A regional plant-protection service treats rice terraces, orchards and locust breeding grounds that tractors cannot reach. Its crews work all day far from mains power, so it needs a petrol-electric hybrid spraying drone that refuels from a can. It will buy 100 a year by open tender, for about 24,000 euros each. It repairs them in its own district workshops, so parts must come off with hand tools.

Two people carry the machine from a van to the field edge, unfold it by hand and fill it from a bucket, wearing gloves. It works in dust, petrol vapour and pesticide mist, and is hosed down every evening. The spray gear must satisfy ISO 23117-1. The workshops' chargers and test benches are already set to the supply given below. If the engine stops, the crew must still be able to land the loaded machine under power.

| Need | Target or limit |
|---|---|
| Spray liquid carried | 16 kg |
| Flow through all nozzles at 3 bar | at least 4 L/min |
| Treated width | at least 5 m |
| Flight time from full load | at least 25 min |
| Powered flight after engine failure, loaded | at least 90 s |
| Greatest lift over loaded weight | at least 1.6 |
| Electric supply, continuous | 57 V, 7.8 kW |
| Mass with empty tanks | at most 45 kg |
| Width and length, ready to fly | at most 2.5 m |
| Folded, in the van | at most 2.0 m long, 1.0 m wide, 0.9 m high |
| Slope on which folded parts stay put | 8° |
| Clear opening for filling liquid | at least 80 mm |
| Air temperature | 5 to 40 °C |

---

**What has to be lifted**

I start with weight. The liquid is 16 kg and 5 litres of petrol add 3.7 kg. My budget for the empty machine is 34 kg, but my piece-by-piece estimate comes to about 39 kg. I size for the heavier figure: 39 + 16 + 3.7 = 58.7 kg, or 576 N.

The 2.5 m limit decides the rotors. With 180 mm between discs, six rotors on a ring could be only 0.73 m across, while four on a square could be 1.16 m. I choose four of 1.02 m, on a square of 1,202 mm. Each hovers at 144 N, which takes 1.22 kW of ideal power. At a figure of merit of 0.72 and 87 % electrical efficiency, the four draw 7.8 kW in air at 15 °C. The best six would draw about 8.9 kW, beyond the supply. Six could survive a dead motor and four cannot. That would cost the machine, and must not hurt anyone beneath it. So the flight controller must be set to keep it inside a mapped fence and away from the crew's handset, at a distance that it works out from height and speed. Before release that distance must be proved in flight with a full load of water. The crew must clear everyone from the ground inside the fence and that far around it, and bring the machine down clear of anyone who walks in; some field edges will then need spraying by hand. Whether the buyer can live with that, and with a lost machine, is still to be asked.

Each rotor is driven directly by an outrunner. It needs 1.7 kW / 232 rad/s = 7.3 N m at 2,220 rpm. The motor is rated at 7.5 N m, with 14 N m for seconds, so the continuous margin is thin until liquid has been sprayed off. A balance 30 mm off centre uses it up: the heavier pair then needs 7.3 × (1 + 30 / 601) = 7.7 N m. The 7.5 N m motor misses that. Since a burnt-out motor means a crash, the motor needs a higher continuous rating before release, proved at 40 °C under that load. Its size has still to be worked out, and so has where to save its extra weight, as hovering already draws the full 7.8 kW. The model has neither the stronger motor nor the saving yet. Full thrust is 260 N a rotor. Lift pulls the lower 6002 bearing against a shoulder in its carrier, and the upper one floats on a wave spring.

**Liquid in the middle, engine behind**

The load that changes most belongs near the centre. If the liquid sat 250 mm aft, filling would shift the balance by 16 × 250 / 58.7 = 68 mm. So the spray tank stands in the middle, engine and fuel go aft, and battery and most of the electronics go forward. I estimate that the balance stays within about 30 mm of the centre; weighing must confirm it.

The engine is a bought 150 cc water-cooled boxer of 11.5 kW, with a 9 kW generator on its crank. A hovering machine gives an air-cooled engine no dependable ram air. Two radiators hang under the front arms, inside the rotor discs, each with its own fan. If 6 kW goes into the water, two fans of 255 m³/h warm their air by about 37 K, and by more as the radiators throttle them. On a 40 °C day that leaves little, so the downwash has to help, and the fans must be sized for the flow that gets through.

A 14-cell, 5.2 Ah pack shares the 57 V bus. Full thrust takes 4 × 82 = 328 A: the generator gives 160 A and the pack 170 A for a few seconds.

**A frame with a hole in it**

The tank needs a window of 288 by 204 mm through the frame. A moulded carbon shell could flow round it, but needs a tool and much handwork for only 100 a year. The price aim settles it: two laser-cut 6061 plates, 2.5 mm thick and 50 mm apart, riveted to sawn channels beside the window and closed box tubes before and behind it. A district workshop can drill out a rivet.

Folding downward fails on height. The pins stand 580 mm above the ground, and from pin to pod nose is 525 + 56 = 581 mm, before the lamp. So the arms fold level, the rear ones first. A fixed 10 mm pin and a ball-lock pin stand 52 mm apart and both work in flight. Full thrust puts 260 N × 0.525 m = 137 N m on them. Over 40 mm between lug centres that is 1.7 kN per pin at each lug, or 18 MPa in bearing on the thinner, 9.5 mm lug. Roots and sockets are milled from 7075, which needs no casting tool at 400 a year.

The arm is a bought carbon tube, 45 by 2 mm. Across the key-screw holes in the socket it sees about 50 MPa, before the holes' own concentration of around three. The same tube in aluminium would weigh 326 g against 187 g.

For the slope, disc springs press two friction washers with 950 N. At a friction of 0.25 and a radius of 6.5 mm they hold 3.1 N m. A front arm of 3.5 kg with its mass 0.45 m out needs 2.2 N m at 8°. The 0.9 N m left over would hold another 1.2 kg at the rotor, 0.525 m out, so a motor heavier by less than that needs no stiffer springs, if the friction is as assumed.

**Blades that fold**

The blades swing on steel bushes between hub and hub plate, and spinning pulls them straight. An O-ring's drag keeps a resting blade in place. At full thrust, about 3,000 rpm, a blade of about 0.17 kg, centred 0.2 m out, pulls with 3.4 kN. That is 14 MPa across the eye, without the bore's notch or the bending from lift. The fatigue life of damp nylon under all three must be worked out before release. Milled carbon blades would be stiffer, but 800 blades a year justify moulds, so they are glass-filled nylon, with a skin moulded over a spar to avoid one thick, slow-cooling shot.

**Spray and petrol**

Eight anti-drip nozzles hang in pairs under the rotors, their tips 466 mm below the blades, so the downwash carries the spray. Each passes 0.6 L/min at 3 bar. A diaphragm pump and flowmeter hang on the landing-gear brace, below the tank outlets.

Both tanks are rotationally moulded in HDPE, a cheap tool for complicated hollow shapes. The spray tank has two sumps reaching down through the window and forward under the frame. Its threaded neck is turned, spin-welded and tilted, with a 92 mm bore. Petrol makes HDPE swell. At 3.2 %, a fixing 236 mm from the datum moves 7.6 mm, so the fuel tank's seats slide in slots that all point at one spot.

Pods and booms are moulded nylon and the cowl is moulded ASA. Brace joints, lead combs and small cases are printed in PA12, which needs no tools. Skids are bent aluminium tube.

**Leads, hoses and building it**

The generator's pair runs through combs in the frame to two copper bars in a sealed case. From there each arm's power leads pass between the fold pins unbroken, with a clip in the root and coiled slack in the tube. A plug at the fold would stand in the mist. Spray hoses run beneath the arms, and coolant hoses sag behind the radiators to allow folding.

Assembly starts on the bottom plate: rails, bearers, harness, bars and engine. Arm roots follow, then top plate, battery, landing gear, tanks, cowl, arms and blades. The cowl slides off forward, and under it a hatch with four screws opens on the bars and the two fuses beside them. One service job is awkward. The spray tank must move 65 mm aft before it lifts out, and only 6 mm separates it from the fuel tank, so the fuel tank comes off first.

**Against the brief**

- Liquid, 16 kg: met, in an estimated 17.8 litres.
- Flow: to be tested. The nozzles are rated for 8 × 0.6 = 4.8 L/min at 3 bar, but the pump must show that it holds that pressure.
- Treated width: to be tested; I expect 6 m or more.
- Flight time: to be tested. With 1.2 litres kept for the return, 2.8 kg of petrol at an assumed 0.6 kg/kWh and 8.7 kW of shaft power lasts about 32 min.
- After engine failure: to be tested. 5.2 Ah × 0.85 / 140 A gives about 110 s, but the current rises as the pack's voltage falls.
- Lift: met by calculation, 1,040 / 576 = 1.8, for a few seconds and with the pack's help.
- Supply: missed with a full load. The generator gives 57 V and 9 kW, but the rotors alone draw 7.8 kW at 15 °C and, in thinner air, 7.8 × √(313 / 288) = 8.1 kW at 40 °C. Pump, fans and electronics add about 0.2 kW, so some 2.6 kg must come off, and the stronger motors' extra weight as well.
- Empty mass: met, even at 39 kg.
- Ready to fly: met, 2.22 m each way.
- Folded: met, about 1.68 m long and 0.81 m wide with the blades turned along the arms, and 0.79 m high.
- Slope: to be tested, since it rests on a friction value.
- Filling: met, 92 mm.
- Temperature: missed while the motors are rated for 7.5 N m and may need 7.7 N m. Cooling at 40 °C is still to be tested, and is the weakest point.
- ISO 23117-1 and hosing down: to be tested.
- Petrol vapour and dust: open. Filler and tank vent stand above the engine and its generator, so a spill drain and a vent line led clear have to be designed. The engine's gauze air filter has still to be tested in dust.
- Carrying, gloves and hand tools: to be tried. Two people lift about 20 kg each, and most units are screwed on.
- Price: not costed. The flat plates, sawn sections, cheap tank moulds and printed small parts serve it.

What worries me most is cooling, then the motors' thin continuous margin, then the lack of a spare rotor.

design.py (build123d, millimetres) builds the pieces and their assembly, and ends with product, the parts list, where each made piece names the folder of its shop programs. Its other words: bodies: what moves as one, the first standing still; joins: how the copies of a body hold; joints: a tree, each at 0 in the pose drawn; stops: copies that meet at the end of a range; cables: drawn only; order: each copy with the way it comes from, and how far; show: about six seconds of the product at work; carries: the load of its use; yearly: how many are made in a year; spec: the ratings, loads, sizes and flows of such a product; drives: what moves each axis; tools: tool points with their payload; balances: it walks, flies, swims or balances. Part 1 of 5:

FILE: design.py
"""Hybrid spraying drone: a petrol generator feeds four electric rotors on folding arms. The nose points to -y."""

import math
from bisect import bisect
from functools import cache
from itertools import accumulate

from build123d import *


# ---------------------------------------------------------------- layout
ROTOR_XY, ARM_Z, ARM_ANGLE = 601, 580, 43  # rotor axes on a square; height and heading of the arm tubes
HINGE_X = -525  # arm frame: origin on the rotor axis at the tube's height, x outward
TUBE_D, TUBE_WALL, TUBE_FROM, TUBE_TO = 45, 2, -505, -58
FRONT_FOLD, REAR_FOLD, BLADE_FOLD = 126, 90, (96, 94.5)  # the blades fold forward and back
CLEAR = {3: 3.4, 4: 4.5, 5: 5.5, 6: 6.6, 8: 9}
PITCH = {3: 0.5, 4: 0.7, 5: 0.8, 6: 1, 8: 1.25}
WASHERS = {4: (4.3, 9, 0.8), 5: (5.3, 10, 1), 8: (8.4, 16, 1.6)}  # ISO 7089: bore, outside, thickness
LEAD_IN = 0.4
LEFT, RIGHT, FORE, AFT, BELOW, ABOVE = (-1, 0, 0), (1, 0, 0), (0, -1, 0), (0, 1, 0), (0, 0, -1), (0, 0, 1)

# ---------------------------------------------------------------- frame
PLATE_T, FRAME_GAP, FRAME_HALF = 2.5, 50, 172
FLOOR_Z = ARM_Z - FRAME_GAP / 2 - PLATE_T  # underside of the bottom plate
DECK_Z = ARM_Z + FRAME_GAP / 2 + PLATE_T  # face of the top plate
TANK_WINDOW = (-144, 144, -120, 84)
RAIL_X, RAIL_W, RAIL_T, RAIL_HALF = 170, 22, 2, 140
RAIL_RIVETS = [(162, y) for y in (-130, -112, -45, 35, 76, 95, 130)]
# Closed cross members before and behind the tank take the frame's twist: y, half length, x of the rivets
BEARER_W, BEARERS = 20, {"Front bearer": (-130, 120, (40, 85, 110)), "Rear bearer": (94, 143, (40, 100, 135))}
RAIL_SLEEVE = (CLEAR[5], 8, FRAME_GAP - RAIL_T)  # takes a tank screw through the rail, past the harness: bore, outside, length
RAIL_SEAT = RAIL_SLEEVE[1] - 0.07
TAIL = (34, 430)  # half width and end of the shelf for the coolant bottle
RIVET_HOLE, CLINCH_HOLE, STANDOFF_HOLE = 4.1, {4: 5.4, 5: 6.4}, 4.2
POST_D, POST_THREAD, POSTS = 10, 12, [(127, 337), (125, -285)]  # a rear one stops its arm, if that is folded alone
SWITCH_Y, SWITCH_Z, SWITCH_HOLE = -20, 566, 6.2

# ---------------------------------------------------------------- arm fold (x from the pins, along the arm)
PIN_D, PIN_Y, LUG_R, TONGUE_T, FORK_GAP = 10, 26, 10, 29.8, 30
ROOT_BACK, ROOT_FACE, ROOT_HALF, ROOT_WAIST, ROOT_CHANNEL, ROOT_FLOOR, ROOT_WALL = -112, -10.03, 26, 17, 28, 6, -26
ROOT_BOLTS = [(x, y) for x in (-22, -106) for y in (-20, 20)]
ROOT_THREAD, CABLE_BORE, CABLE_LEAD_IN = 15, 25, 1
SOCKET_D, SOCKET_FROM, SOCKET_TO, SOCKET_SCREWS = 52, 11, 72, (44, 63)
CLAMP_BORE, EAR_Y, EAR_HALF, EAR_SCREW_Y, SLIT = TUBE_D + 0.1, -35, 8, -30, 1.6
TONGUE_TO, TONGUE_LEAD_INS, SLIT_SAW_D, SLIT_SAW_Y = 14, {"pin": 0.6, "cable": CABLE_LEAD_IN}, 50, -46
SOCKET_SLIT_X = 40  # where the saw's axis stops
KEY_X, KEY_SEAT, TUBE_KEY_HOLE = {"socket": 54, "mount": -88}, 25.6, 4.1  # screws whose tips enter the tube clock the rotor and keep it on
PIN_HEAD, PIN_FLAT, PIN_THREAD = (16, 2.5), (4.2, 8), 13  # the flat: from the axis, length
FRICTION_WASHER, DISC_SPRINGS = (10.1, 15.8, 1.5), (10.2, 20, 2.7)  # bore, outside, height; the springs are 3.1 high when free
FOLD_SHIMS = (10.1, 16, 2)  # a pack of DIN 988 shim washers under the springs: bore, outside, mean height
ROOT_CLIP_X = -56  # a clip on the channel's wall takes the fold's pull off the leads
PIN_SEAT, PIN_GRIP = 16, 49.5  # the spot face lets the balls of a 50 mm lock pin spring out under the root

# ---------------------------------------------------------------- motor mount and motor (arm frame)
MOUNT_FROM, MOUNT_PAD, MOUNT_HALF, MOUNT_SCREWS = -98, -36, 18, (-90, -67)
MOUNT_DECK, MOTOR_Z, MOUNT_R = 20, 28, 35
MOUNT_WAIST, MOUNT_RIB, RIB_ROOT_R = 25.5, (4, 6, -10), 6.5  # a rib under each edge of the deck: thickness, underside, end
MOTOR_SCREWS = [(x, y) for x in (-17, 17) for y in (-17, 17)]
MOTOR_PILOT, MOTOR_CBORE = 38, (8, 4.5)
ESC_SCREWS, PHASES, PHASE_SLOT = [(0, -29.5), (0, 29.5)], [(-38, y) for y in (-7, 0, 7)], (22, 8)
BEARING_BORE, BEARING_D, BEARING_W, BEARING_Z = 15, 32, 9, (36, 73)  # 6002-2RS
WAVE_SPRING_H = 1.5  # under the upper bearing, which floats; 2.5 when free
STATOR_BORE, STATOR_D, STATOR_Z, STATOR_H, SLOTS, POLES = 60, 88, 53, 25, 24, 28
CARRIER_VENT_D, CARRIER_VENT_Z, LEAD_HOLE = 10, 42, 5.5
CARRIER_VENTS = [(23 * math.cos(math.radians(a)), 23 * math.sin(math.radians(a))) for a in range(15, 360, 30)]
CAN_D, CAN_BORE, CAN_FROM, CAN_TO = 100, 96, 44, 90
MAGNET_SEAT = 94.6  # the can's bore behind the magnets, where its wall carries their flux
CAN_SKIRT = (97.6, 51)  # under the magnets the wall carries no flux and is bored thinner: bore, up to
CAN_DOGS, DOG_W, DOG_H = 4, 7.9, 1.5  # they stand in the cap's vents and drive it
CAP_FROM, CAP_TO, CAP_ROOF, CAP_BOSS, CAP_RIM, CAP_VENTS, CAP_VENT_W, CAP_VENT_TO = 86, 98, 94.5, 42, 87, 20, 8, 93
SPIGOT_D, SPIGOT_H = 20, 3
HUB_SCREWS = [(x, y) for x in (-10.6, 10.6) for y in (-10.6, 10.6)]  # on a 30 mm circle
PIVOT_X, HUB_W, HUB_T, HUB_GAP, HUB_PLATE_T, HUB_POST = 35, 32, 9, 14.2, 4, (5, 19)
BUSH_D, EYE_D, EYE_T, EYE_BORE, BLADE_LAND, BLADE_WASHER_T = 10, 30, 12, 10.1, 1, 1
BLADE_Z = CAP_TO + HUB_T + HUB_GAP - BLADE_WASHER_T - EYE_T / 2
DRAG_RING, DRAG_GROOVE = (20, 2), (2.7, 1.4)  # an O-ring under each eye presses it to the hub plate: bore, cord; width, depth
# Blade sections: distance from the pivot, leading edge, trailing edge, pitch angle, thickness above and below the chord, fullness
# The thickness lies well forward and keeps flutter above 3800 rpm
BLADE = [(0, 14, -14, 0, 5, 5, 1), (14, 14, -14, 0, 5, 5, 1), (30, 15, -17, 6, 5.4, 4.8, 0.7), (50, 20, -30, 15, 6.6, 3.2, 0.3), (78, 26, -46, 20, 7.4, 1, 0), (110, 28, -53, 21, 7.4, 0, 0),
         (150, 28, -50, 20, 6.9, -0.3, 0), (200, 26, -44, 17.5, 6, -0.4, 0), (260, 24, -37, 15, 4.8, -0.3, 0), (330, 21, -30, 13, 3.6, -0.2, 0), (400, 18, -24, 11.5, 2.5, 0, 0), (445, 14, -20, 10.5, 1.9, 0.1, 0), (475, 8, -16, 10, 1.2, 0.3, 0)]
# The blade is moulded over a spar, so that it is solid with no shot thicker than 4.4: the spar's end; its sleeve and its web across; the web's thickness
SPAR_END, SPAR_SLEEVE, SPAR_WEB, SPAR_T = 290, 17, 24, 4.4
# Pips on both faces keep the spar in the middle of the skin. The lower ones stand on the wall of the blade's mould; the upper ones end just short of it, so the top face is unbroken
PIP, PIP_DRAFT, PIP_PLACES, PIP_FROM, PIP_SHORT = (8, 4.5), 4, (0.22, 0.78), 40, 0.3  # long and wide; draft; places on the spar's chord; where they begin; the spar's whole play

# ---------------------------------------------------------------- pod, boom, radiator (arm frame)
POD_WALL, POD_MOUTH, POD_SEAM = 2, 91, 0.2
# Pod sections: height, tail, nose, half widths at the tail, along the clamp, round the motor and at the nose; shell and lid meet at the third
POD = [(-53, -102, 24, 20, 26, 28, 22), (-22, -109, 55, 29, 39, 43, 30), (22, -110, 56, 30, 40, 49, 33), (42, -101, 52, 28, 38, 48, 30)]
HUMP, LID_SCREWS, LAMP_Z, LAMP_HOLE, AERIAL_X = (-94, -54, 26, 57), [(-76, -13), (-76, 13)], -2, 12.4, 12
LID_VENT, LID_VENT_D = (-94, 39, 31), 5  # in both flanks
BOOM_X, BOOM_W, BOOM_T, BOOM_FORK, BOOM_END, BOOM_FOOT, NOZZLES = -78, 20, 14, -220, -254, -283, (12, -270)
BOOM_SCREWS, BOOM_FLANGE, BOOM_THREAD, NOZZLE_BOSS = [(BOOM_X, -12), (BOOM_X, 12)], 6, 11, 16.5
CRUSH_D, CRUSH_HOLE, POD_RIBS = 6, 6.2, (BOOM_X - 11, BOOM_X + 11)  # sleeves take the screws' squeeze off nylon and thin tube
HOSE_TEE, TEE_SCREW, ELBOW_Z, ELBOW_TURNS, NUT_H = (BOOM_X, -17, -206), (BOOM_X, -11, -220), -241, (210, -12), 6.8
HOSE_D, BAND_X, BAND_EYE, BAND_TURN = 6, (-400, -160), 29.5, 40
HANGER_X, HANGER_T, HANGER_HOLES, HANGER_SCREW_Z, HANGER_LEG, HANGER_SLIT = (-351, -245), 8, 52, -30, 9, 6
RADIATOR_X, RADIATOR_TOP, RADIATOR_BOTTOM, FAN_X, FAN_Z, FAN_T = -305, -40, -82, -300, -107, 25
FAN_PITCH = {120: 105, 80: 71.5}  # frame size: distance of its holes
COOLANT_HOSE, COOLANT_TAIL, HOSE_END = (7, 11), 7.5, 10  # bore and outside; the tails; length pushed on
THIN_HOSE, THIN_TAIL, THIN_BORE, TAIL_L = (4, 7), 4.5, 3, 14  # for petrol, and to fill and vent the cooling circuit: bore and outside; the tails' outside, bore and length
COOLANT_CLAMP, THIN_CLAMP = 10.6, 6.8  # the bores of the hoses' ear clamps when pinched
BLEED_AT, BLEED_THREAD, BLEED_SEAL = (RADIATOR_X + 71, 44), 9, (6.7, 11, 1)  # in the roof of a radiator's outer header

# ---------------------------------------------------------------- landing gear (corner frame: origin at a leg's top, x the way it leans)
LEG_X, LEG_HEADING, LEG_LEAN = -83, 60, 23  # LEG_X: from the fold pins, along the arm
LEG_D, LEG_WALL, SKID_Z, SKID_BEND = 25, 1.5, 20, 65
LEG_SOCKET_D, LEG_START, LEG_SOCKET_TO, LEG_BOLT = 34, 28, 78, 60
SLEEVE_D, SLEEVE_L, SLEEVE_Y = 40, 100, 238
LEAD_D, LEG_TIES, SIDE_TIES, CROSS_TIE = 5, (110, 195), (60, -40), -55  # the leads to pump and flowmeter are tied to legs and braces
BRACE_D, BRACE_WALL, BRACE_Z, STRUT_SPAN, BRACE_SOCKET, BRACE_GAP, BRACE_BOLT = 16, 1, 296, 134, 23, 18, 36
TEE_D, TEE_HALF, TEE_BOLT, TEE_REACH = 32, 34, 24, 50
BRACKET_T, BRACKET_Z, BRACKET_X, BRACKET_DEPTH, BRACKET_BOLTS = 2, 220, (-30, 36, 128), 125, (46, 82)
PUMP_X, METER_X, PUMP_SCREWS, METER_SCREWS, GROUND_RADAR_SCREWS = 97, 47, (-140, -70), (-125, -85), (-118, -92)

# ---------------------------------------------------------------- tanks
TANK_WALL, TANK_Z, TANK_TOP, TANK_BOTTOM = 3, DECK_Z + 4, 712, 324
TANK_HALF, TANK_Y, SUMP_HALF, SUMP_Y, SUMP_TOP, TUNNEL = 178, (-122, 78), 140, (-183, 17), 496, (52, 392)
NECK_AT, NECK_TILT, NECK_D, NECK_FROM, NECK_TO, LID_D = (70, -4, 713), 30, 108, 42, 54, 125
PLATEAU, PLATEAU_H, CLIP_Y = [(-148, -36), (-70, -86), (44, -86), (84, -40), (84, 30), (60, 48), (-148, 48)], 3, -86  # the raised field round probe and filler; the clip of the probe's lead
LID_DISH, LID_LUGS, LID_LUG, FUEL_FLUTES = (100, 1.5), (-140, -95, -81), (4.5, 4, 10), (8, 8, 1.2)  # across, deep; angles; out, wide, high; how many, across, deep
PROBE_AT, PROBE_NECK_D, PROBE_NECK_TO, PROBE_CAP_D = (-108, -4), 50, 730, 62
GRIP_X, GRIPS, GRIP_TOP = 152, [(-72, -32), (-8, 32)], 630  # finger recesses under the tank's shoulders
TANK_SCREWS, OUTLETS = [(163, -90), (163, 52)], [(96, -110), (-96, -110)]
FUEL_HALF, FUEL_Y, FUEL_SHOULDER, FUEL_CROWN, FUEL_BAY = 176, (84, 385), 684, (128, 298), (110, 112, 216, 688)
FUEL_WAIST = (170, 160, 190)  # the flanks step in toward the spray tank: half width, from y, to y
FUEL_SUMP, FUEL_INSERT = (44, 234, 302, 572), (9, 13)  # half width, front, back, floor; across, long
FILLER_AT, FILLER_D, FILLER_TO, FUEL_CAP_D = (32, 229), 40, 732, 48
SERVICE_AT, SERVICE_SEAT, SERVICE_TO = (-153.5, 256), (42, 673), 684  # the low capped port in the left shoulder, for rinsing the tank and reaching the pickup: its seat's diameter and level; its rim
FUEL_SCREWS, FUEL_PORTS = [(134, 114), (104, 326)], [(-62, 240), (28, 185)]
# The fuel tank's seats slide in slots that all point at one spot, so it is located and yet free to grow: that spot; the growth from frost to soaked in petrol
FUEL_DATUM, FUEL_GROWTH = (0, FUEL_SCREWS[0][1]), (-0.007, 0.032)
SLIDE_WASHER, LARGE_WASHER, SEAT_SLOT = (8.4, 15, 1), (5.3, 15, 1), 8.3  # bore, outside, thickness; the slots' width
SEAT_SPIGOT = (8, PLATE_T + SLIDE_WASHER[2] + 0.1)  # the screw is tight on it, and leaves the plate free: across, long
CLUNK_AT, CLUNK, GAUGE_AT = (-22, 262, FUEL_SUMP[3] + TANK_WALL + 1), (12, 20), (16, 268, FUEL_SUMP[3])  # the pickup's weight stands clear of the gauge's beam: across, long
GASKET, CAP_TOP, TANK_NUT_HOLE, NECK_BLEND = 2, 4, 7, 3
PORT_HOLE, GROMMET_STEM, GROMMET_T = 16, 11, 2
TANK_SEAT, SEAT_RECESS = (CLEAR[5], 18, TANK_Z - DECK_Z), (11.5, 1)  # bore, outside, height; the recess takes a rivet nut's head

# ---------------------------------------------------------------- cowl
COWL_WALL, COWL_REAR, PANEL_HALF, SPINE_HALF = 2.5, -140, 45, 60
# One lobe: y, its outer and inner side, bottom, top, fullness, height of its widest line. It keeps widening aft, so that the core draws
LOBE = [(-384, -174.4, -17.6, 507.6, 679, 3.3, 578), (-290, -175, -17, 507, 686, 3.3, 578), (-240, -176, -16, 506, 692, 3.3, 578), (-190, -177, -15, 505, 694, 3.3, 578), (COWL_REAR, -178, -14, 504, 695, 3.3, 578)]
LOBE_NOSE, LOBE_PAD = 62, (88, 121, -364, -246, 1.8)
SPINE = [(COWL_REAR, 685), (-195, 683.5), (-250, 679), (-318, 663), (-358, 623), (-370, 578), (-358, 540), (-325, 522)]
PANEL = [(-146, 700), (-250, 701), (-332, 683), (-373, 642), (-387, 598), (-387, 546)]
PANEL_SCREWS = [(-18, 0.09), (18, 0.09), (0, 0.7)]  # x, and how far along the spine
CHIN = (78, -346, -192, 470)
COWL_SEAM = (-186, 2.5, 0.7, 642)  # across each lobe: y, wide, deep, and where it ends on the flank, at the mould's slide
RADAR, RADAR_Y, RADAR_SCREWS, RADAR_SOCKET = (70, 20, 44), -295, ((-14, 0), (14, 0)), (24, 8, 9)  # it hangs under the chin and looks ahead through open air; its socket: x, across, high
GRILLE_X, GRILLE_PITCH, GRILLE_SLOTS, GRILLE_Z = 64, 8, 10, (556, 600)
ANTENNA_AT = (145, -218, 695)
COWL_SCREWS, COWL_POST = [(100, -290, 507), (100, -196, 505.1)], {"Front post": 42.9, "Rear post": 44.8}

# ---------------------------------------------------------------- engine and electrics
ENGINE_AT, ENGINE_LUG, ENGINE_BOLTS = (0, 160, 462), 52, [(30, 128), (30, 192)]
BUFFERS, BUFFER_H, CRADLE_T = [(88, 122), (88, 245)], 20, 5
CRADLE_Z = FLOOR_Z + PLATE_T + BUFFER_H
THROTTLE_Z, SILENCER_X, SILENCER_SCREWS = -73, 98, (-20, 20)
FLANGE_GASKET, WEDGE_WASHER, CRANK_WASHER = 1, (5.4, 9, 1.8), (13, 30, 6)  # thickness; bore, outside, thickness
# P-clips: bore, wall, width, from the bore's axis to the screw and to the end, both legs' thickness, hole
P_CLIPS = {"Root clip": (12, 1.2, 10, 14, 19, 2.6, 4.4), "Hose clip": (THIN_HOSE[1], 2.3, 12, 12, 18, 1.8, 5.3)}
HOSE_X, HOSE_CLIP_Y, HOSE_DROP, HOSE_HOLE = 71, 262, 196, 10  # petrol on the left, the coolant's vent on the right: clipped under the deck, then down through a grommet
FILL_SLOT, GENERATOR_OPENING = (56, 247), (108, 140, 222, 300)  # both are lined
SHIELD_T, SHIELD_FOOT, SHIELD_BEND, SHIELD_HALF, SHIELD_H = 1, 28, -31, 75, 78
BATTERY, BATTERY_Y, TRAY_T, TRAY_SCREWS = (140, 95, 62), -256, 1.5, [(84, -286), (84, -226)]
CAMERA_Z, CAMERA_SCREWS, CAMERA_HOLE = 506, (-9, 9), 18
BATTERY_GAP, BATTERY_PADS = 5.5, [(62, -270), (62, -228)]
BATTERY_PLUG = (-22, 7, BATTERY_Y + BATTERY[1] / 2, -192, 521, 545)
BAR, BAR_FEET, LUG_AXIS, LUG_END = (150, 16, 4), 66, 5, 20
BARS = {"minus": (-250, 15), "plus": (-290, 30)}  # y, height of the insulators
TERMINAL_PITCH, FUSED, FUSE_L = 15, ("converter", "module"), 26
TERMINALS = {name: TERMINAL_PITCH * (3.5 - k) for k, name in enumerate(("front right", "rear right", "generator", "converter", "battery", "module", "rear left", "front left"))}
LEVEL = {pole: FLOOR_Z + PLATE_T + high + BAR[2] + LUG_AXIS for pole, (_, high) in BARS.items()}  # of the leads
LEADS = {"front right": 5.5, "rear right": 5.5, "generator": 9, "converter": 3.5, "battery": 7, "module": 3, "rear left": 5.5, "front left": 5.5}  # across
SIGNAL_D = 3.5
# Combs in the rails and cleats on the floor hold the leads clear of all metal: x and heights of the lanes; the combs' y; thickness, wall and play; each cleat's x, y and turn
LANE_X, LANES = 151.5, {"generator minus": 564.5, "generator plus": 575, "minus": 584, "plus": 591, "signal": 597}
COMB_Y, COMB_T, COMB_WALL, COMB_PLAY = (-101, 5, 107), 6, 1.5, 0.2
CLEATS, CLEAT_SCREW, TAPPING_HOLE, TAPPING_CLEAR = [(96, -151, 90), (113.5, 208, -14)], 7.6, 2.3, 3.2
LUGS = {"Main lug": 10, "Battery lug": 8.5, "Branch lug": 7, "Converter lug": 4.5, "Module lug": 4}  # across the barrel
LUG_OF = {"generator": "Main lug", "battery": "Battery lug", "converter": "Converter lug", "module": "Module lug"}  # the arms have branch lugs
BAR_CASE, CASE_WALL, CASE_GLAND = (79, -302, -220), 2, (62, 571)  # half width, front, back; half width and foot of the leads' seal
SEAL_GAP, SEAL_T = 1.5, 2.2  # foam tape, as fitted and free
HATCH, HATCH_WINDOW, HATCH_SCREWS = (72, -304, -223), (-59, 59, -297, -231), [(66, -286), (66, -241)]  # over fuses and terminals: half width, front, back
HATCH_T, HATCH_GASKET, HATCH_Z = 2, 1.5, DECK_Z + 1.2  # the gasket is squeezed by a fifth
FACES = {"bottom": (FLOOR_Z, FLOOR_Z + PLATE_T), "top": (DECK_Z - PLATE_T, DECK_Z), "hatch": (HATCH_Z, HATCH_Z + HATCH_T)}
BOARD, BOARD_AT, BOARD_T, BOARD_LIFT = (110, 70), (0, -179), 1.6, 8
BOARD_HOLES = [(x, y) for x in (-50, 50) for y in (-30, 30)]
BOARD_PLUGS = {"radio": (-32, -12), "controller": (-10, -16), "sensors": (8, -16), "12 V in": (32, -24), "level": (-36, 12), "stop": (-36, 27), "engine": (-19, 26), "spray": (-1, 26),
               "front left": (-48, -18), "rear left": (-48, -6), "left fan": (-48, 6), "front right": (48, -18), "rear right": (48, -6), "right fan": (48, 6)}
HOOD, HOOD_WALL, HOOD_SCREWS, HOOD_LEAD_Z = (99, -218, -140, 674), 1.5, [(105, -206), (105, -154)], 659  # half width, front, back, top
HOOD_LEADS = {"radio": FORE, "controller": FORE, "sensors": FORE, "level": AFT}  # these leave through grommets, the others through the deck
COMPASS_X, FINS = -28, (22, 5, 3.5)  # the rectifier's fins: height, pitch, gap
# Boxed units: plate, side (1 on top), middle, size; each has two screws on its long axis
UNITS = {"Flight controller": ("hatch", 1, (0, -275), (76, 52, 26)), "RTK receiver": ("top", 1, (96, -262), (44, 64, 20)), "Radio link": ("top", 1, (-96, -262), (44, 64, 20)),
         "Converter": ("bottom", -1, (118, -242), (44, 72, 24)), "Power module": ("bottom", -1, (-118, -250), (30, 48, 16)),
         "Generator controller": ("bottom", -1, (0, 318), (160, 80, 44)), "Engine unit": ("top", 1, (0, 160), (110, 64, 26)), "Fuel pump": ("top", -1, (-30, 331), (84, 36, 38)),
         "Coolant bottle": ("bottom", 1, (0, 395), (60, 70, 44))}
OUTSIDE = [name for name, (plate, side, *_) in UNITS.items() if (plate != "bottom") == (side > 0)]  # these are screwed through their own feet into clinch nuts
UNIT_INSET, UNIT_FOOT, PLUG_L, HARNESS_HOLE, HARNESS_SLOT, KEY_HOLE = 10, 5, 8, (78, -189), (40, 30), 16.5
AERIAL_HOLE, GENERATOR_LEADS = (112, -222), (-11, 0, 11)
# Plugs and push-in ports on the boxed units: place, way out, diameter of the lead
PORTS = {"Flight controller": {"controller": ((-10, -262, FACES["hatch"][1] + 26), ABOVE, 4), "sensors": ((8, -262, FACES["hatch"][1] + 26), ABOVE, 4), "power": ((-24, -301, 618), FORE, 3),
                               "rtk": ((38, -275, 618), RIGHT, 3), "radio": ((-38, -275, 618), LEFT, 3), "radar": ((24, -301, 618), FORE, 3)},
         "RTK receiver": {"controller": ((74, -275, 618), LEFT, 3), "right": ((106, -266, DECK_Z + 20), ABOVE, 2.5), "left": ((86, -252, DECK_Z + 20), ABOVE, 2.5)},
         "Radio link": {"controller": ((-74, -275, 618), RIGHT, 3), "board": ((-74, -250, 618), RIGHT, 4), "camera": ((-96, -294, 618), FORE, 3),
                        "left": ((-110, -254, DECK_Z + 20), ABOVE, 2), "right": ((-84, -236, DECK_Z + 20), ABOVE, 2)},
         "Converter": {"minus": ((112, -206, 535), AFT, 3.5), "plus": ((112, -206, 544), AFT, 3.5), "out": ((128, -206, 538), AFT, 5)},
         "Power module": {"minus": ((-112, -226, 544), AFT, 3), "plus": ((-120, -226, 544), AFT, 3), "out": ((-118, -274, 543), FORE, 3)},
         "Generator controller": {"minus": ((80, 298, 541), RIGHT, 9), "plus": ((80, 312, 541), RIGHT, 9), "pump": ((58, 278, 541), FORE, LEAD_D), "engine": ((24, 278, 541), FORE, 4),
                                  "fan": ((0, 358, 541), AFT, 3), **{x: ((x, 278, 541), FORE, 7) for x in GENERATOR_LEADS}},
         "Engine unit": {"board": ((-55, 178, 620), LEFT, 5), "generator": ((22, 186, DECK_Z), BELOW, 4), "right": ((20, 172, DECK_Z), BELOW, 4), "left": ((-20, 172, DECK_Z), BELOW, 4),
                         "throttle": ((8, 150, DECK_Z), BELOW, 4), "sensors": ((-8, 150, DECK_Z), BELOW, 4), "pump": ((-8, 184, DECK_Z), BELOW, 3), "gauge": ((6, 184, DECK_Z), BELOW, 3)},
         "Fuel pump": {"lead": ((-50, 313, 588), FORE, 3)}}
# Their barbed tails: the hose that goes on them, and each tail's root and way out
TAILS = {"Fuel pump": ("Fuel hose end", {"in": ((-62, 349, 585), AFT), "out": ((-64, 313, 592), FORE)}),
         "Coolant bottle": ("Thin hose end", {"fill": ((22, 360, 562), FORE), "vent": ((22, 360, 594), FORE)})}
# Openings that lighten the plates and pass leads: x0, x1, y0, y1
LIGHTENING = {"top": [(-37, 37, 120, 200), (-52, 52, 226, 310), (54, 98, 118, 208), (-98, -54, 118, 208), (76, 128, 222, 308), (-128, -76, 222, 308), HATCH_WINDOW],
              "bottom": [(-50, 50, 112, 212), (-66, 34, 224, 272), (-48, 48, -216, -148), (88, 114, 152, 196), (-114, -88, 152, 196), GENERATOR_OPENING, (-140, -108, 222, 300), (-50, 50, 286, 318)]}  # the web behind the last one carries the bottle's shelf

UP = (Align.CENTER, Align.CENTER, Align.MIN)
CUT = Mode.SUBTRACT
ALONG_Y = Plane((0, 0, 0), x_dir=(0, 1, 0), z_dir=(0, 0, 1))


def both_sides(points):
    return [(side * p[0], *p[1:]) for side in (1, -1) for p in points]


def facing(at, way):
    """A place whose z points along way."""
    return Plane(at, z_dir=way).location


def heading(sx, sy, angle):
    return math.degrees(math.atan2(sy * math.sin(math.radians(angle)), sx * math.cos(math.radians(angle))))


def spot(place, *at):
    return (place * Pos(*at)).position


CORNERS = {"front right": (1, -1), "rear right": (1, 1), "rear left": (-1, 1), "front left": (-1, -1)}
ARMS = {name: Pos(sx * ROTOR_XY, sy * ROTOR_XY, ARM_Z) * Rot(0, 0, heading(sx, sy, ARM_ANGLE)) for name, (sx, sy) in CORNERS.items()}
HINGES = {name: arm * Pos(HINGE_X, 0, 0) for name, arm in ARMS.items()}
LEGS = {name: Pos(spot(HINGES[name], LEG_X, 0, FLOOR_Z - ARM_Z)) * Rot(0, 0, heading(sx, sy, LEG_HEADING)) for name, (sx, sy) in CORNERS.items()}
DOWN_LEG = Rot(0, 180 - LEG_LEAN, 0)  # z runs down the leg
TEE_ALONG, SKID_ALONG = ((FLOOR_Z - z) / math.cos(math.radians(LEG_LEAN)) for z in (BRACE_Z, SKID_Z))
TEE = Pos(spot(DOWN_LEG, 0, 0, TEE_ALONG))
NODE = spot(LEGS["rear right"] * TEE, -STRUT_SPAN, 0, 0)
SKID_LINE = [spot(LEGS[name] * DOWN_LEG, 0, 0, s) for name, s in (("front right", LEG_START), ("front right", SKID_ALONG), ("rear right", SKID_ALONG), ("rear right", LEG_START))]
SKID_HOLES = [LEGS[name] * DOWN_LEG * Pos(0, 0, s) for name in ("front right", "rear right") for s in (LEG_BOLT, TEE_ALONG - TEE_BOLT)]
BRACKET_Y = -NODE.Y - BRACE_D / 2  # the bracket's inner face
NECK = Pos(NECK_AT) * Rot(0, NECK_TILT, 0)
HARNESS_HOLES = {"top": both_sides([HARNESS_HOLE]), "bottom": [*both_sides([HARNESS_HOLE]), FILL_SLOT]}
CLEAT_PLACES = [Pos(x, y, FLOOR_Z + PLATE_T) * Rot(0, 0, turn) for x, y, turn in CLEATS]


def unit_screws(name):
    _, _, (x, y), (length, width, _) = UNITS[name]
    reach = max(length, width) / 2 - UNIT_INSET
    return [(x + s * reach * (length > width), y + s * reach * (length < width)) for s in (-1, 1)]


# ================================================================ features
def peg(a, b, d):
    a, b = Vector(a), Vector(b)
    return Solid.make_cylinder(d / 2, (b - a).length, Plane(a, z_dir=b - a))


def rod(a, b, d, mode=Mode.ADD):
    """A round bar or hole from a to b."""
    add(peg(a, b, d), mode=mode)


def holes(points, d, z0, z1, mode=CUT):
    add([Solid.make_cylinder(d / 2, abs(z1 - z0), Plane((x, y, min(z0, z1)))) for x, y in points], mode=mode)


def tapped(points, d, face, depth):
    """Blind threads from the face, depth signed; the core hole goes three pitches further."""
    holes(points, d, face, face + depth)
    holes(points, d - PITCH[d], face, face + depth + math.copysign(3 * PITCH[d], depth))


def lead_in(at, way, d, size=LEAD_IN):
    """The chamfer at the mouth of a bore; way points into it."""
    add(Solid.make_cone(d / 2 + size, d / 2 - 0.1, size + 0.1, Plane(at, z_dir=way)), mode=CUT)


def brick(x0, x1, y0, y1, z0, z1, r=0, inset=0):
    """A block between these faces, with all edges rounded; inset gives the same shape a wall further in."""
    solid = Solid.make_box(x1 - x0 - 2 * inset, y1 - y0 - 2 * inset, z1 - z0 - 2 * inset, Plane((x0 + inset, y0 + inset, z0 + inset)))
    return solid.fillet(r - inset, solid.edges()) if r else solid


def outline(points, r=0, plane=Plane.XY):
    """A sketch of one polygon with rounded corners."""
    with BuildSketch(plane) as sketch:
        with BuildLine():
            Polyline(points, close=True)
        make_face()
        if r:
            fillet(sketch.vertices(), r)
    return sketch.sketch


def turned(profile):
    """The piece that this (radius, z) profile gives on the lathe."""
    with BuildPart() as piece:
        revolve(outline(profile, plane=Plane.XZ), Axis.Z)
    return piece.part


def cone(x, y, z0, d0, z1, d1):
    """A drafted boss or hole, from z0 up to z1."""
    return Solid.make_cone(d0 / 2, d1 / 2, z1 - z0, Plane((x, y, z0)))


def frustum(lower, upper, r=0):
    """A drafted block between two level rectangles, each x0, x1, y0, y1, z."""
    return Solid.make_loft([outline([(x0, y0), (x1, y0), (x1, y1), (x0, y1)], r, Plane.XY.offset(z)).face().outer_wire() for x0, x1, y0, y1, z in (lower, upper)], ruled=True)


def sleeve(bore, d, length):
    with BuildPart() as piece:
        Cylinder(d / 2, length, align=UP)
        Cylinder(bore / 2, length, align=UP, mode=CUT)
    return piece.part


def section(x, y0, y1, z0, z1, n, mid):
    """A rounded outline across X at x: y0 to y1 wide at height mid, z0 to z1 high. n: 2 an ellipse, 3 full, 6 nearly square."""
    y, half, edges = (y0 + y1) / 2, (y1 - y0) / 2, []
    for high in (z1 - mid, z0 - mid):
        turns = [k * math.pi / 400 for k in range(401)]
        rise = [abs(math.sin(t)) ** (2 / n) if 0 < k < 400 else 0 for k, t in enumerate(turns)]
        fine = [Vector(x, y + half * math.copysign(abs(math.cos(t)) ** (2 / n), math.cos(t)), mid + high * r) for t, r in zip(turns, rise)]
        run = [0, *accumulate((b - a).length for a, b in zip(fine, fine[1:]))]
        spots = [(bisect(run, s := run[-1] * k / 12) - 1, s) for k in range(1, 12)]
        points = [fine[0], *(fine[i] + (fine[i + 1] - fine[i]) * ((s - run[i]) / (run[i + 1] - run[i])) for i, s in spots), fine[-1]]
        ways = [Vector(0, 0, way * high).normalized() * (run[-1] / 12) for way in (1, -1)]
        edges.append(Edge.make_spline(points, ways, parameters=list(range(13)), scale=False))
    return Wire(edges)


def even(rows, count=24):
    """Rows at even steps, on curves that pass through the given ones and never overshoot them."""
    steps = [math.hypot(b[0] - a[0], max(abs(v - u) for u, v in zip(a[1:5], b[1:5]))) for a, b in zip(rows, rows[1:])]
    rates = [[(v - u) / h for u, v in zip(a, b)] for a, b, h in zip(rows, rows[1:], steps)]
    slopes = [rates[0], *([2 * p * q / (p + q) if p * q > 0 else 0 for p, q in zip(a, b)] for a, b in zip(rates, rates[1:])), rates[-1]]
    out = []
    for i in range(count):
        s, k = i * sum(steps) / (count - 1), 0
        while k < len(steps) - 1 and s > steps[k]:
            s, k = s - steps[k], k + 1
        t, h = s / steps[k], steps[k]
        out.append([(1 + 2 * t) * (1 - t) ** 2 * a + t * (1 - t) ** 2 * h * p + t * t * (3 - 2 * t) * b + t * t * (t - 1) * h * q for a, b, p, q in zip(rows[k], rows[k + 1], slopes[k], slopes[k + 1])])
    return out


# ================================================================ frame
def frame_plate(which):
    """The outline that both plates share, but for the bottom one's tail, with this plate's openings and holes."""
    ears = [tuple(spot(HINGES[name], -14, y, 0))[:2] for name in ("front right", "rear right") for y in (-ROOT_HALF - 1, ROOT_HALF + 1)]
    side = [(128, -312), (142, -292), ears[0], ears[1], (FRAME_HALF, -158), (FRAME_HALF, 158), ears[2], ears[3], (146, 300), (142, 336), (124, 350)]
    side += [(TAIL[0], side[-1][1]), TAIL] * (which == "bottom")
    with BuildPart() as plate:
        extrude(outline(side + [(-x, y) for x, y in reversed(side)], 6), PLATE_T, dir=(0, 0, 1))
        with BuildSketch():
            for x0, x1, y0, y1 in [TANK_WINDOW, *LIGHTENING[which]]:
                with Locations(((x0 + x1) / 2, (y0 + y1) / 2)):
                    RectangleRounded(x1 - x0, y1 - y0, 10)
            with Locations(HARNESS_HOLES[which]):
                SlotOverall(*HARNESS_SLOT, rotation=90)
            for ray in (Vector(at) - FUEL_DATUM for at in both_sides(FUEL_SCREWS) if which == "top"):
                with Locations(ray * (1 + sum(FUEL_GROWTH) / 2) + FUEL_DATUM):
                    SlotCenterToCenter(ray.length * (FUEL_GROWTH[1] - FUEL_GROWTH[0]), SEAT_SLOT, rotation=math.degrees(math.atan2(ray.Y, ray.X)))
        extrude(amount=PLATE_T, mode=CUT)
        for d, points in plate_holes(which):
            holes(points, d, 0, PLATE_T)
    return plate.part


COWL_POSTS = both_sides([(x, y) for x, y, _ in COWL_SCREWS])


def clinch_nuts(which):
    return [p for name in OUTSIDE if UNITS[name][0] == which for p in unit_screws(name)] + both_sides({"top": HOOD_SCREWS + HATCH_SCREWS, "bottom": TRAY_SCREWS, "hatch": []}[which])


RIVETS = {"Right rail": RAIL_RIVETS, "Left rail": [(-x, y) for x, y in RAIL_RIVETS], **{name: both_sides([(x, y) for x in places]) for name, (y, _, places) in BEARERS.items()}}


def plate_holes(which):
    at_roots = lambda points: [tuple(spot(hinge, x, y, 0))[:2] for hinge in HINGES.values() for x, y in points]
    shared = [(CLEAR[5], at_roots(ROOT_BOLTS) + both_sides(POSTS + TANK_SCREWS)), (RIVET_HOLE, sum(RIVETS.values(), [])), (CLINCH_HOLE[4], clinch_nuts(which)),
              (CLEAR[4], [p for name in UNITS if name not in OUTSIDE and UNITS[name][0] == which for p in unit_screws(name)])]
    if which == "top":  # a key reaches the leg screws through it
        return shared + [(15, at_roots([(LEG_X, 0)])), (STANDOFF_HOLE, [(BOARD_AT[0] + x, BOARD_AT[1] + y) for x, y in BOARD_HOLES]), (LEAD_HOLE, both_sides([AERIAL_HOLE])),
                         (CLEAR[5], both_sides([(HOSE_X - P_CLIPS["Hose clip"][3], HOSE_CLIP_Y)]))]
    return shared + [(CLEAR[8], at_roots([(LEG_X, 0)])), (KEY_HOLE, both_sides(FUEL_SCREWS)), (CLEAR[5], COWL_POSTS), (CLEAR[6], both_sides(BUFFERS)), (CLEAR[5], both_sides([(BAR_FEET, y) for y, _ in BARS.values()])),
                     (HOSE_HOLE, both_sides([(HOSE_X, HOSE_DROP)])), (TAPPING_CLEAR, [tuple(spot(at, CLEAT_SCREW, 0, 0))[:2] for at in CLEAT_PLACES])]


@cache
def make_top_plate():
    return frame_plate("top")


@cache
def make_bottom_plate():
    return frame_plate("bottom")


def hatch_outline():
    half, front, back = HATCH
    return outline([(-half, front), (half, front), (half, back), (-half, back)], 6)


@cache
def make_hatch():
    """The lid of the bar case; it carries the flight controller."""
    with BuildPart() as hatch:
        extrude(hatch_outline(), HATCH_T, dir=ABOVE)
        holes(both_sides(HATCH_SCREWS), CLEAR[4], 0, HATCH_T)
        holes(clinch_nuts("hatch"), CLINCH_HOLE[4], 0, HATCH_T)
    return hatch.part


@cache
def make_hatch_gasket():
    x0, x1, y0, y1 = HATCH_WINDOW
    with BuildPart() as gasket:
        extrude(hatch_outline(), HATCH_GASKET, dir=ABOVE)
        extrude(outline([(x0, y0), (x1, y0), (x1, y1), (x0, y1)], 10), HATCH_GASKET, dir=ABOVE, mode=CUT)
        holes(both_sides(HATCH_SCREWS), CLEAR[4], 0, HATCH_GASKET)
    return gasket.part


def rail_holes():
    """(x from the web's back, y, flange: 1 the upper, diameter); the tank screws' sleeves are pressed into the lower flange."""
    return [(x - RAIL_X, y, flange, RIVET_HOLE) for x, y in RAIL_RIVETS for flange in (1, -1)] + [(x - RAIL_X, y, flange, d) for x, y in TANK_SCREWS for flange, d in ((1, CLEAR[5]), (-1, RAIL_SEAT))]


def rail(side):
    with BuildPart() as channel:
        add(brick(*sorted((0, -side * RAIL_W)), -RAIL_HALF, RAIL_HALF, -FRAME_GAP / 2, FRAME_GAP / 2))
        add(brick(*sorted((-side * RAIL_T, -side * RAIL_W)), -RAIL_HALF, RAIL_HALF, RAIL_T - FRAME_GAP / 2, FRAME_GAP / 2 - RAIL_T), mode=CUT)
        for x, y, flange, d in rail_holes():
            holes([(side * x, y)], d, 0, flange * FRAME_GAP / 2)
        for y in COMB_Y:
            rod((0, y, 0), (-side * RAIL_T, y, 0), TAPPING_CLEAR, CUT)
        if side < 0:  # the stop switch sits in the left web
            rod((0, SWITCH_Y, SWITCH_Z - ARM_Z), (RAIL_T, SWITCH_Y, SWITCH_Z - ARM_Z), SWITCH_HOLE, CUT)
    return channel.part


@cache
def make_right_rail():
    return rail(1)


@cache
def make_left_rail():
    return rail(-1)


LANE_BORES = dict(zip(LANES, (d + COMB_PLAY for d in (LEADS["generator"], LEADS["generator"], LEADS["rear right"], LEADS["rear right"], SIGNAL_D))))
COMB_W = LANE_BORES["generator plus"] + 2 * COMB_WALL


@cache
def make_lead_comb():
    """Threaded on the harness before its ends are crimped; it stands between a rail's flanges, and x = 0 is screwed to the web."""
    lane = LANE_X - RAIL_X + RAIL_T
    with BuildPart() as comb:
        with BuildSketch(Plane.XZ):
            Rectangle(-lane, 10, align=(Align.MAX, Align.CENTER))
            with Locations((lane, 0)):
                RectangleRounded(COMB_W, FRAME_GAP - 2 * RAIL_T - COMB_PLAY, 1)
            for name, z in LANES.items():
                with Locations((lane, z - ARM_Z)):
                    Circle(LANE_BORES[name] / 2, mode=CUT)
        extrude(amount=COMB_T / 2, both=True)
        rod((0, 0, 0), (-9, 0, 0), TAPPING_HOLE, CUT)
    return comb.part


@cache
def make_lead_cleat():
    """Holds the generator's pair over the floor, on which it stands."""
    heights = [LANES[f"generator {pole}"] - FLOOR_Z - PLATE_T for pole in BARS]
    with BuildPart() as cleat:
        with BuildSketch(Plane.XZ):
            Rectangle(COMB_W, heights[1], align=(Align.CENTER, Align.MIN))
            Rectangle(CLEAT_SCREW + COMB_T / 2, 12, align=(Align.MIN, Align.MIN))
            with Locations((0, heights[1])):
                Circle(COMB_W / 2)
            with Locations([(0, z) for z in heights]):
                Circle(LANE_BORES["generator plus"] / 2, mode=CUT)
        extrude(amount=COMB_T / 2, both=True)
        holes([(CLEAT_SCREW, 0)], TAPPING_HOLE, 0, 9)
    return cleat.part


def bearer(name):
    _, half, places = BEARERS[name]
    with BuildPart() as tube:
        with BuildSketch(Plane.YZ):
            Rectangle(BEARER_W, FRAME_GAP)
            Rectangle(BEARER_W - 2 * RAIL_T, FRAME_GAP - 2 * RAIL_T, mode=CUT)
        extrude(amount=half, both=True)
        holes(both_sides([(x, 0) for x in places]), RIVET_HOLE, -FRAME_GAP / 2, FRAME_GAP / 2)
    return tube.part


@cache
def make_front_bearer():
    return bearer("Front bearer")


@cache
def make_rear_bearer():
    return bearer("Rear bearer")


@cache
def make_rail_sleeve():
    with BuildPart() as piece:
        add(sleeve(*RAIL_SLEEVE))
        chamfer(piece.edges().filter_by(GeomType.CIRCLE).group_by(SortBy.RADIUS)[-1], LEAD_IN)
    return piece.part


def post(length):
    r = POST_D / 2
    with BuildPart() as piece:
        add(turned([(0, 0), (r - LEAD_IN, 0), (r, LEAD_IN), (r, length - LEAD_IN), (r - LEAD_IN, length), (0, length)]))
        tapped([(0, 0)], 5, 0, POST_THREAD)
        tapped([(0, 0)], 5, length, -POST_THREAD)
    return piece.part


@cache
def make_frame_post():
    return post(FRAME_GAP)


@cache
def make_front_post():
    return post(COWL_POST["Front post"])


@cache
def make_rear_post():
    return post(COWL_POST["Rear post"])


# ================================================================ arm fold
def knuckle(reach):
    """Both pin eyes, drawn out to the body that lies at x = reach."""
    lean = math.asin(LUG_R / abs(reach))
    eye = (math.copysign(LUG_R * math.sin(lean), reach), PIN_Y + LUG_R * math.cos(lean))
    side = [(-math.copysign(LUG_R, reach), PIN_Y), eye, (reach, PIN_Y)]
    with BuildSketch() as sketch:
        with Locations((0, PIN_Y), (0, -PIN_Y)):
            Circle(LUG_R)
        Polygon(*(side + [(x, -y) for x, y in reversed(side)])[:: 1 if reach < 0 else -1], align=None)
    return sketch.sketch


def fork_slot():
    """The back of the fork; its slanted ends stop the tongue when the arm is folded right back."""
    a = math.radians(FRONT_FOLD - 0.1)
    corner = PIN_Y + ROOT_FACE * (math.sin(a) - 1) / math.cos(a)
    side = [(ROOT_FACE, corner), (ROOT_FACE + 24 * math.cos(a), corner + 24 * math.sin(a)), (20, 45)]
    return side + [(x, -y) for x, y in reversed(side)]


FORK = fork_slot()
ROOT_CLIP_SCREW = Vector(ROOT_CLIP_X, ROOT_WAIST, P_CLIPS["Root clip"][3])

@cache
def make_arm_root():
    half = FRAME_GAP / 2
    side = [(ROOT_BACK, ROOT_HALF), (-100, ROOT_HALF), (-91, ROOT_WAIST), (-40, ROOT_WAIST), (-31, ROOT_HALF), (ROOT_FACE, ROOT_HALF)]
    with BuildPart() as root:
        extrude(outline(side + [(x, -y) for x, y in reversed(side)]), half, both=True)
        fillet([e for e in root.edges().filter_by(Axis.Z) if abs(abs(e.center().Y) - ROOT_WAIST) < 0.1], 9)
        extrude(knuckle(-29), half, both=True)
        fillet([e for e in root.edges().filter_by(Axis.Z) if abs(e.center().X + 29) < 0.1], 9)
        extrude(outline(FORK), FORK_GAP / 2, both=True, mode=CUT)
        with BuildSketch(Plane.XY.offset(ROOT_FLOOR - half)):  # cable channel
            with Locations((ROOT_WALL - 60, 0)):
                RectangleRounded(120, ROOT_CHANNEL, 9)
        extrude(amount=FRAME_GAP, mode=CUT)
        rod((ROOT_WALL - 9, 0, 0), (ROOT_FACE, 0, 0), CABLE_BORE, CUT)
        lead_in((ROOT_FACE, 0, 0), LEFT, CABLE_BORE, CABLE_LEAD_IN)
        rod(ROOT_CLIP_SCREW, ROOT_CLIP_SCREW - (0, ROOT_WAIST, 0), CLEAR[4], CUT)
        holes([(0, PIN_Y), (0, -PIN_Y)], PIN_D, -half, half)
        holes(ROOT_BOLTS, 5 - PITCH[5], -half, half)
        for face in (half, -half):
            holes(ROOT_BOLTS, 5, face, face - math.copysign(ROOT_THREAD, face))
        holes([(LEG_X, 0)], CLEAR[8], -half, 0)
        holes([(0, PIN_Y), (0, -PIN_Y)], PIN_SEAT, PIN_GRIP - half, half)
        for y in (PIN_Y, -PIN_Y):
            lead_in((0, y, PIN_GRIP - half), (0, 0, -1), PIN_D)
    return root.part


def clamp_section(x):
    """The ring round the arm tube, with its ears, across the arm at x."""
    with BuildSketch(Plane.YZ.offset(x)) as sketch:
        Circle(SOCKET_D / 2)
        with Locations((EAR_Y / 2, 0)):
            Rectangle(-EAR_Y, 2 * EAR_HALF)
        fillet([v for v in sketch.vertices() if EAR_Y + 1 < v.X < 0], 6.5)
    return sketch.sketch


def clamp_screws(places):
    holes([(x, EAR_SCREW_Y) for x in places], CLEAR[4], 0, EAR_HALF + 4)
    holes([(x, EAR_SCREW_Y) for x in places], 4, -EAR_HALF - 4, 0)
    holes([(x, EAR_SCREW_Y) for x in places], 8, EAR_HALF, 20)


@cache
def make_arm_socket():
    with BuildPart() as socket:
        extrude(clamp_section(SOCKET_FROM), SOCKET_TO - SOCKET_FROM)
        with BuildSketch():  # the tongue with its two eyes
            with Locations((-LUG_R, 0)):
                Rectangle(LUG_R + TONGUE_TO, 2 * (PIN_Y + LUG_R), align=(Align.MIN, Align.CENTER))
            fillet(vertices().group_by(Axis.X)[0], LUG_R)
        extrude(amount=TONGUE_T / 2, both=True)
        fillet([e for e in socket.edges().filter_by(Axis.X) if SOCKET_FROM < e.center().X < TONGUE_TO and abs(abs(e.center().Z) - TONGUE_T / 2) < 0.01], 6.5)
        rod((TUBE_FROM - HINGE_X, 0, 0), (SOCKET_TO, 0, 0), CLAMP_BORE, CUT)
        rod((-LUG_R, 0, 0), (SOCKET_TO, 0, 0), CABLE_BORE, CUT)
        lead_in((SOCKET_TO, 0, 0), (-1, 0, 0), CLAMP_BORE)
        lead_in((-LUG_R, 0, 0), (1, 0, 0), CABLE_BORE, TONGUE_LEAD_INS["cable"])
        holes([(0, PIN_Y), (0, -PIN_Y)], PIN_D, -20, 20)
        for side in (1, -1):
            for y in (PIN_Y, -PIN_Y):
                lead_in((0, y, side * TONGUE_T / 2), (0, 0, -side), PIN_D, TONGUE_LEAD_INS["pin"])
            holes([(KEY_X["socket"], 0)], 4, 0, side * SOCKET_D)
            holes([(KEY_X["socket"], 0)], 8, side * KEY_SEAT, side * SOCKET_D)
        rod((0, PIN_Y, 0), (0, PIN_Y + LUG_R, 0), 4, CUT)  # a set screw makes the fold pin turn with the arm
        with BuildSketch():  # the slitting saw's cut
            with Locations((SOCKET_SLIT_X + 30, SLIT_SAW_Y)):
                SlotCenterToCenter(60, SLIT_SAW_D)
        extrude(amount=SLIT / 2, both=True, mode=CUT)
        clamp_screws(SOCKET_SCREWS)
    return socket.part


# The fold pin goes in from below; z = 0 is under its head. The nut is tight on the shoulder, which sets the disc springs to 950 N: 3 N m of friction.
# The shims are picked for each fold, from 0.8 to 3.2 in steps of 0.1, so that the free springs stand 0.4 above the shoulder.
PIN_SHOULDER, FOLD_PIN_R = PIN_GRIP + 2 * FRICTION_WASHER[2] + FOLD_SHIMS[2] + DISC_SPRINGS[2], (PIN_D - 0.04) / 2
PIN_END, PIN_FLAT_Z, PIN_RELIEF = PIN_SHOULDER + PIN_THREAD, FRICTION_WASHER[2] + FRAME_GAP / 2, (6.4, 2)
FOLD_PIN_SHANK = [(3.2, PIN_END), (4, PIN_END - 0.8), (4, PIN_SHOULDER), (FOLD_PIN_R - 0.3, PIN_SHOULDER), (FOLD_PIN_R, PIN_SHOULDER - 0.3), (FOLD_PIN_R, 0), (PIN_HEAD[0] / 2, 0), (PIN_HEAD[0] / 2, -PIN_HEAD[1])]


@cache
def make_fold_pin():
    flat, length = PIN_FLAT
    with BuildPart() as pin:
        add(turned([(0, PIN_END), *FOLD_PIN_SHANK, (0, -PIN_HEAD[1])]))
        with Locations((0, 0, PIN_SHOULDER)):
            add(sleeve(PIN_RELIEF[0], PIN_D, PIN_RELIEF[1]), mode=CUT)
        add(brick(-PIN_D, PIN_D, flat, PIN_D, PIN_FLAT_Z - length / 2, PIN_FLAT_Z + length / 2), mode=CUT)
    return pin.part


# ================================================================ motor
@cache
def make_motor_mount():
    with BuildPart() as mount:
        with BuildSketch(Plane.YZ.offset(MOUNT_FROM)):
            Circle(SOCKET_D / 2)
            Rectangle(-EAR_Y, 2 * EAR_HALF, align=(Align.MAX, Align.CENTER))
            Rectangle(2 * MOUNT_HALF, -MOUNT_PAD, align=(Align.CENTER, Align.MAX))
            Rectangle(2 * MOUNT_WAIST, MOTOR_Z, align=(Align.CENTER, Align.MIN))
            fillet([v for v in vertices() if abs(abs(v.X) - MOUNT_HALF) < 0.01 and -22 < v.Y < 0], 6.5)
            fillet([v for v in vertices() if EAR_Y + 1 < v.X < -MOUNT_HALF and abs(abs(v.Y) - EAR_HALF) < 0.01], 6.5)
        extrude(amount=TUBE_TO - MOUNT_FROM)
        rib, underside, end = MOUNT_RIB
        with BuildSketch(Plane.XY.offset(underside)):
            with Locations((end, 0)):
                Rectangle(end - TUBE_TO + 1, 2 * MOUNT_WAIST, align=(Align.MAX, Align.CENTER))
            RectangleRounded(-2 * TUBE_TO, 2 * (MOUNT_WAIST - rib), RIB_ROOT_R, mode=CUT)
        extrude(amount=MOUNT_DECK - underside)
        rod((MOUNT_FROM, 0, 0), (TUBE_TO + RIB_ROOT_R, 0, 0), CLAMP_BORE, CUT)  # on through the ribs' roots, where the leads leave the tube
        with BuildSketch(Plane.XY.offset(MOUNT_DECK)):  # the tube stops on the deck's edge
            Circle(MOUNT_R)
            Rectangle(-TUBE_TO, 2 * MOUNT_WAIST, align=(Align.MAX, Align.CENTER))
            fillet([v for v in vertices() if TUBE_TO + 1 < v.X < 0], 12)
            Circle((MOTOR_PILOT + 0.1) / 2, mode=CUT)
            with Locations(PHASES[1]):
                SlotOverall(*PHASE_SLOT, rotation=90, mode=CUT)
        extrude(amount=MOTOR_Z - MOUNT_DECK)
        lead_in((MOUNT_FROM, 0, 0), (1, 0, 0), CLAMP_BORE)
        add(brick(MOUNT_FROM, TUBE_TO, EAR_Y, 0, -SLIT / 2, SLIT / 2), mode=CUT)
        clamp_screws(MOUNT_SCREWS)
        holes(MOTOR_SCREWS, CLEAR[4], MOUNT_DECK, MOTOR_Z)
        holes(MOTOR_SCREWS, MOTOR_CBORE[0], MOUNT_DECK, MOUNT_DECK + MOTOR_CBORE[1])
        holes(ESC_SCREWS, 4, MOUNT_DECK, MOTOR_Z)
        tapped(BOOM_SCREWS, 4, MOUNT_PAD, BOOM_THREAD)
        holes([*LID_SCREWS, (KEY_X["mount"], 0)], 4, 0, MOTOR_Z)
    return mount.part


CARRIER_FOOT, CARRIER_TOP, CARRIER_FLANGE = MOTOR_Z - 3, BEARING_Z[1] + BEARING_W, MOTOR_Z + 4
SEAT_R, HOUSING_R, FLOATING_R = (STATOR_BORE - 0.06) / 2, (BEARING_D - 0.01) / 2, (BEARING_D + 0.01) / 2  # the stator is bonded; the lower bearing sits in M6, the upper slides in H6
CARRIER_LOWER = [(MOTOR_PILOT / 2 - LEAD_IN, CARRIER_FOOT), (MOTOR_PILOT / 2, CARRIER_FOOT + LEAD_IN), (MOTOR_PILOT / 2, MOTOR_Z), (STATOR_D / 2, MOTOR_Z), (STATOR_D / 2, CARRIER_FLANGE)]
CARRIER_UPPER = [(20, CARRIER_TOP), (20, STATOR_Z + STATOR_H), (SEAT_R - LEAD_IN, STATOR_Z + STATOR_H), (SEAT_R, STATOR_Z + STATOR_H - 1), (SEAT_R, STATOR_Z), (32, STATOR_Z), (32, CARRIER_FLANGE), (STATOR_D / 2, CARRIER_FLANGE)]
CARRIER_BORE = [(BEARING_D / 2 + LEAD_IN, CARRIER_TOP), (FLOATING_R, CARRIER_TOP - LEAD_IN), (FLOATING_R, BEARING_Z[1] - WAVE_SPRING_H), (14, BEARING_Z[1] - WAVE_SPRING_H), (14, BEARING_Z[0] + BEARING_W),
                (HOUSING_R, BEARING_Z[0] + BEARING_W), (HOUSING_R, BEARING_Z[0]), (BEARING_D / 2 + 0.5, BEARING_Z[0] - 1), (BEARING_D / 2 + 0.5, CARRIER_FOOT)]


@cache
def make_stator_carrier():
    with BuildPart() as carrier:
        add(turned(CARRIER_LOWER + CARRIER_UPPER[-2::-1] + CARRIER_BORE))
        holes(CARRIER_VENTS, CARRIER_VENT_D, CARRIER_VENT_Z, CARRIER_TOP)
        holes(PHASES, LEAD_HOLE, MOTOR_Z, CARRIER_FLANGE)
        tapped(MOTOR_SCREWS, 4, MOTOR_Z, 10)
    return carrier.part


CAN_LEDGE = MAGNET_SEAT / 2 - 0.6  # the magnets stand on it
CAN_INSIDE = [(CAN_BORE / 2 + LEAD_IN, CAN_TO + DOG_H), (CAN_BORE / 2 + LEAD_IN, CAN_TO), (CAN_BORE / 2, CAN_TO - LEAD_IN), (CAN_BORE / 2, STATOR_Z + STATOR_H + 1),
              (MAGNET_SEAT / 2, STATOR_Z + STATOR_H), (MAGNET_SEAT / 2, STATOR_Z), (CAN_LEDGE, STATOR_Z)]
CAN_FOOT = [(CAN_SKIRT[0] / 2, CAN_FROM), (CAN_SKIRT[0] / 2, CAN_SKIRT[1]), (CAN_LEDGE, CAN_SKIRT[1])]


@cache
def make_rotor_can():
    with BuildPart() as can:
        add(turned([(CAN_D / 2, CAN_FROM), (CAN_D / 2, CAN_TO + DOG_H), *CAN_INSIDE, *CAN_FOOT[::-1]]))
        with BuildSketch(Plane.XY.offset(CAN_TO)):
            Circle(CAN_D)
            with PolarLocations(CAN_BORE / 2, CAN_DOGS):
                Rectangle(10, DOG_W, mode=CUT)
        extrude(amount=DOG_H, mode=CUT)
    return can.part


CAP_FIT = (CAN_BORE + 0.06) / 2  # pressed into the can; its vanes spring enough to follow the steel from -20 to 100 C
CAP_UNDER = [(CAP_FIT - LEAD_IN, CARRIER_TOP), (CAP_FIT, CARRIER_TOP + 1), (CAP_FIT, CAN_TO), (CAN_D / 2, CAN_TO), (CAN_D / 2, CAP_TO - 2)]
CAP_FACE = [(CAN_D / 2 - 2, CAP_TO), (CAN_D / 2, CAP_TO - 2)]


@cache
def make_rotor_cap():
    with BuildPart() as cap:
        add(turned([(BEARING_BORE / 2, CARRIER_TOP), *CAP_UNDER, CAP_FACE[0], (BEARING_BORE / 2, CAP_TO)]))
        with Locations((0, 0, CAP_FROM)):
            add(sleeve(CAP_BOSS, CAP_RIM, CAP_ROOF - CAP_FROM), mode=CUT)
        with Locations((0, 0, CARRIER_TOP)):
            add(sleeve(SPIGOT_D, CAP_RIM, CAP_FROM - CARRIER_TOP), mode=CUT)
        with Locations((0, 0, CARRIER_TOP)), PolarLocations(CAN_BORE / 2, CAP_VENTS):  # the vanes between these slots pump the cooling air
            Box(14, CAP_VENT_W, CAP_VENT_TO - CARRIER_TOP, align=UP, mode=CUT)
        holes(HUB_SCREWS, 4, CAP_FROM, CAP_TO)
    return cap.part


SHAFT_FOOT, SHAFT_R, SHAFT_THREAD, SHAFT_HOLLOW = BEARING_Z[0] + 0.5, BEARING_BORE / 2, 13, (9, 44)
# The inner rings slide on (h5) and are clamped through their spacer
SHAFT_PROFILE = [(SHAFT_R - 0.5, SHAFT_FOOT), (SHAFT_R - 0.003, SHAFT_FOOT + 1), (SHAFT_R - 0.003, CARRIER_TOP), (SHAFT_R + 0.025, CARRIER_TOP + 0.3), (SHAFT_R + 0.025, CAP_TO), (SPIGOT_D / 2, CAP_TO), (SPIGOT_D / 2, CAP_TO + SPIGOT_H)]
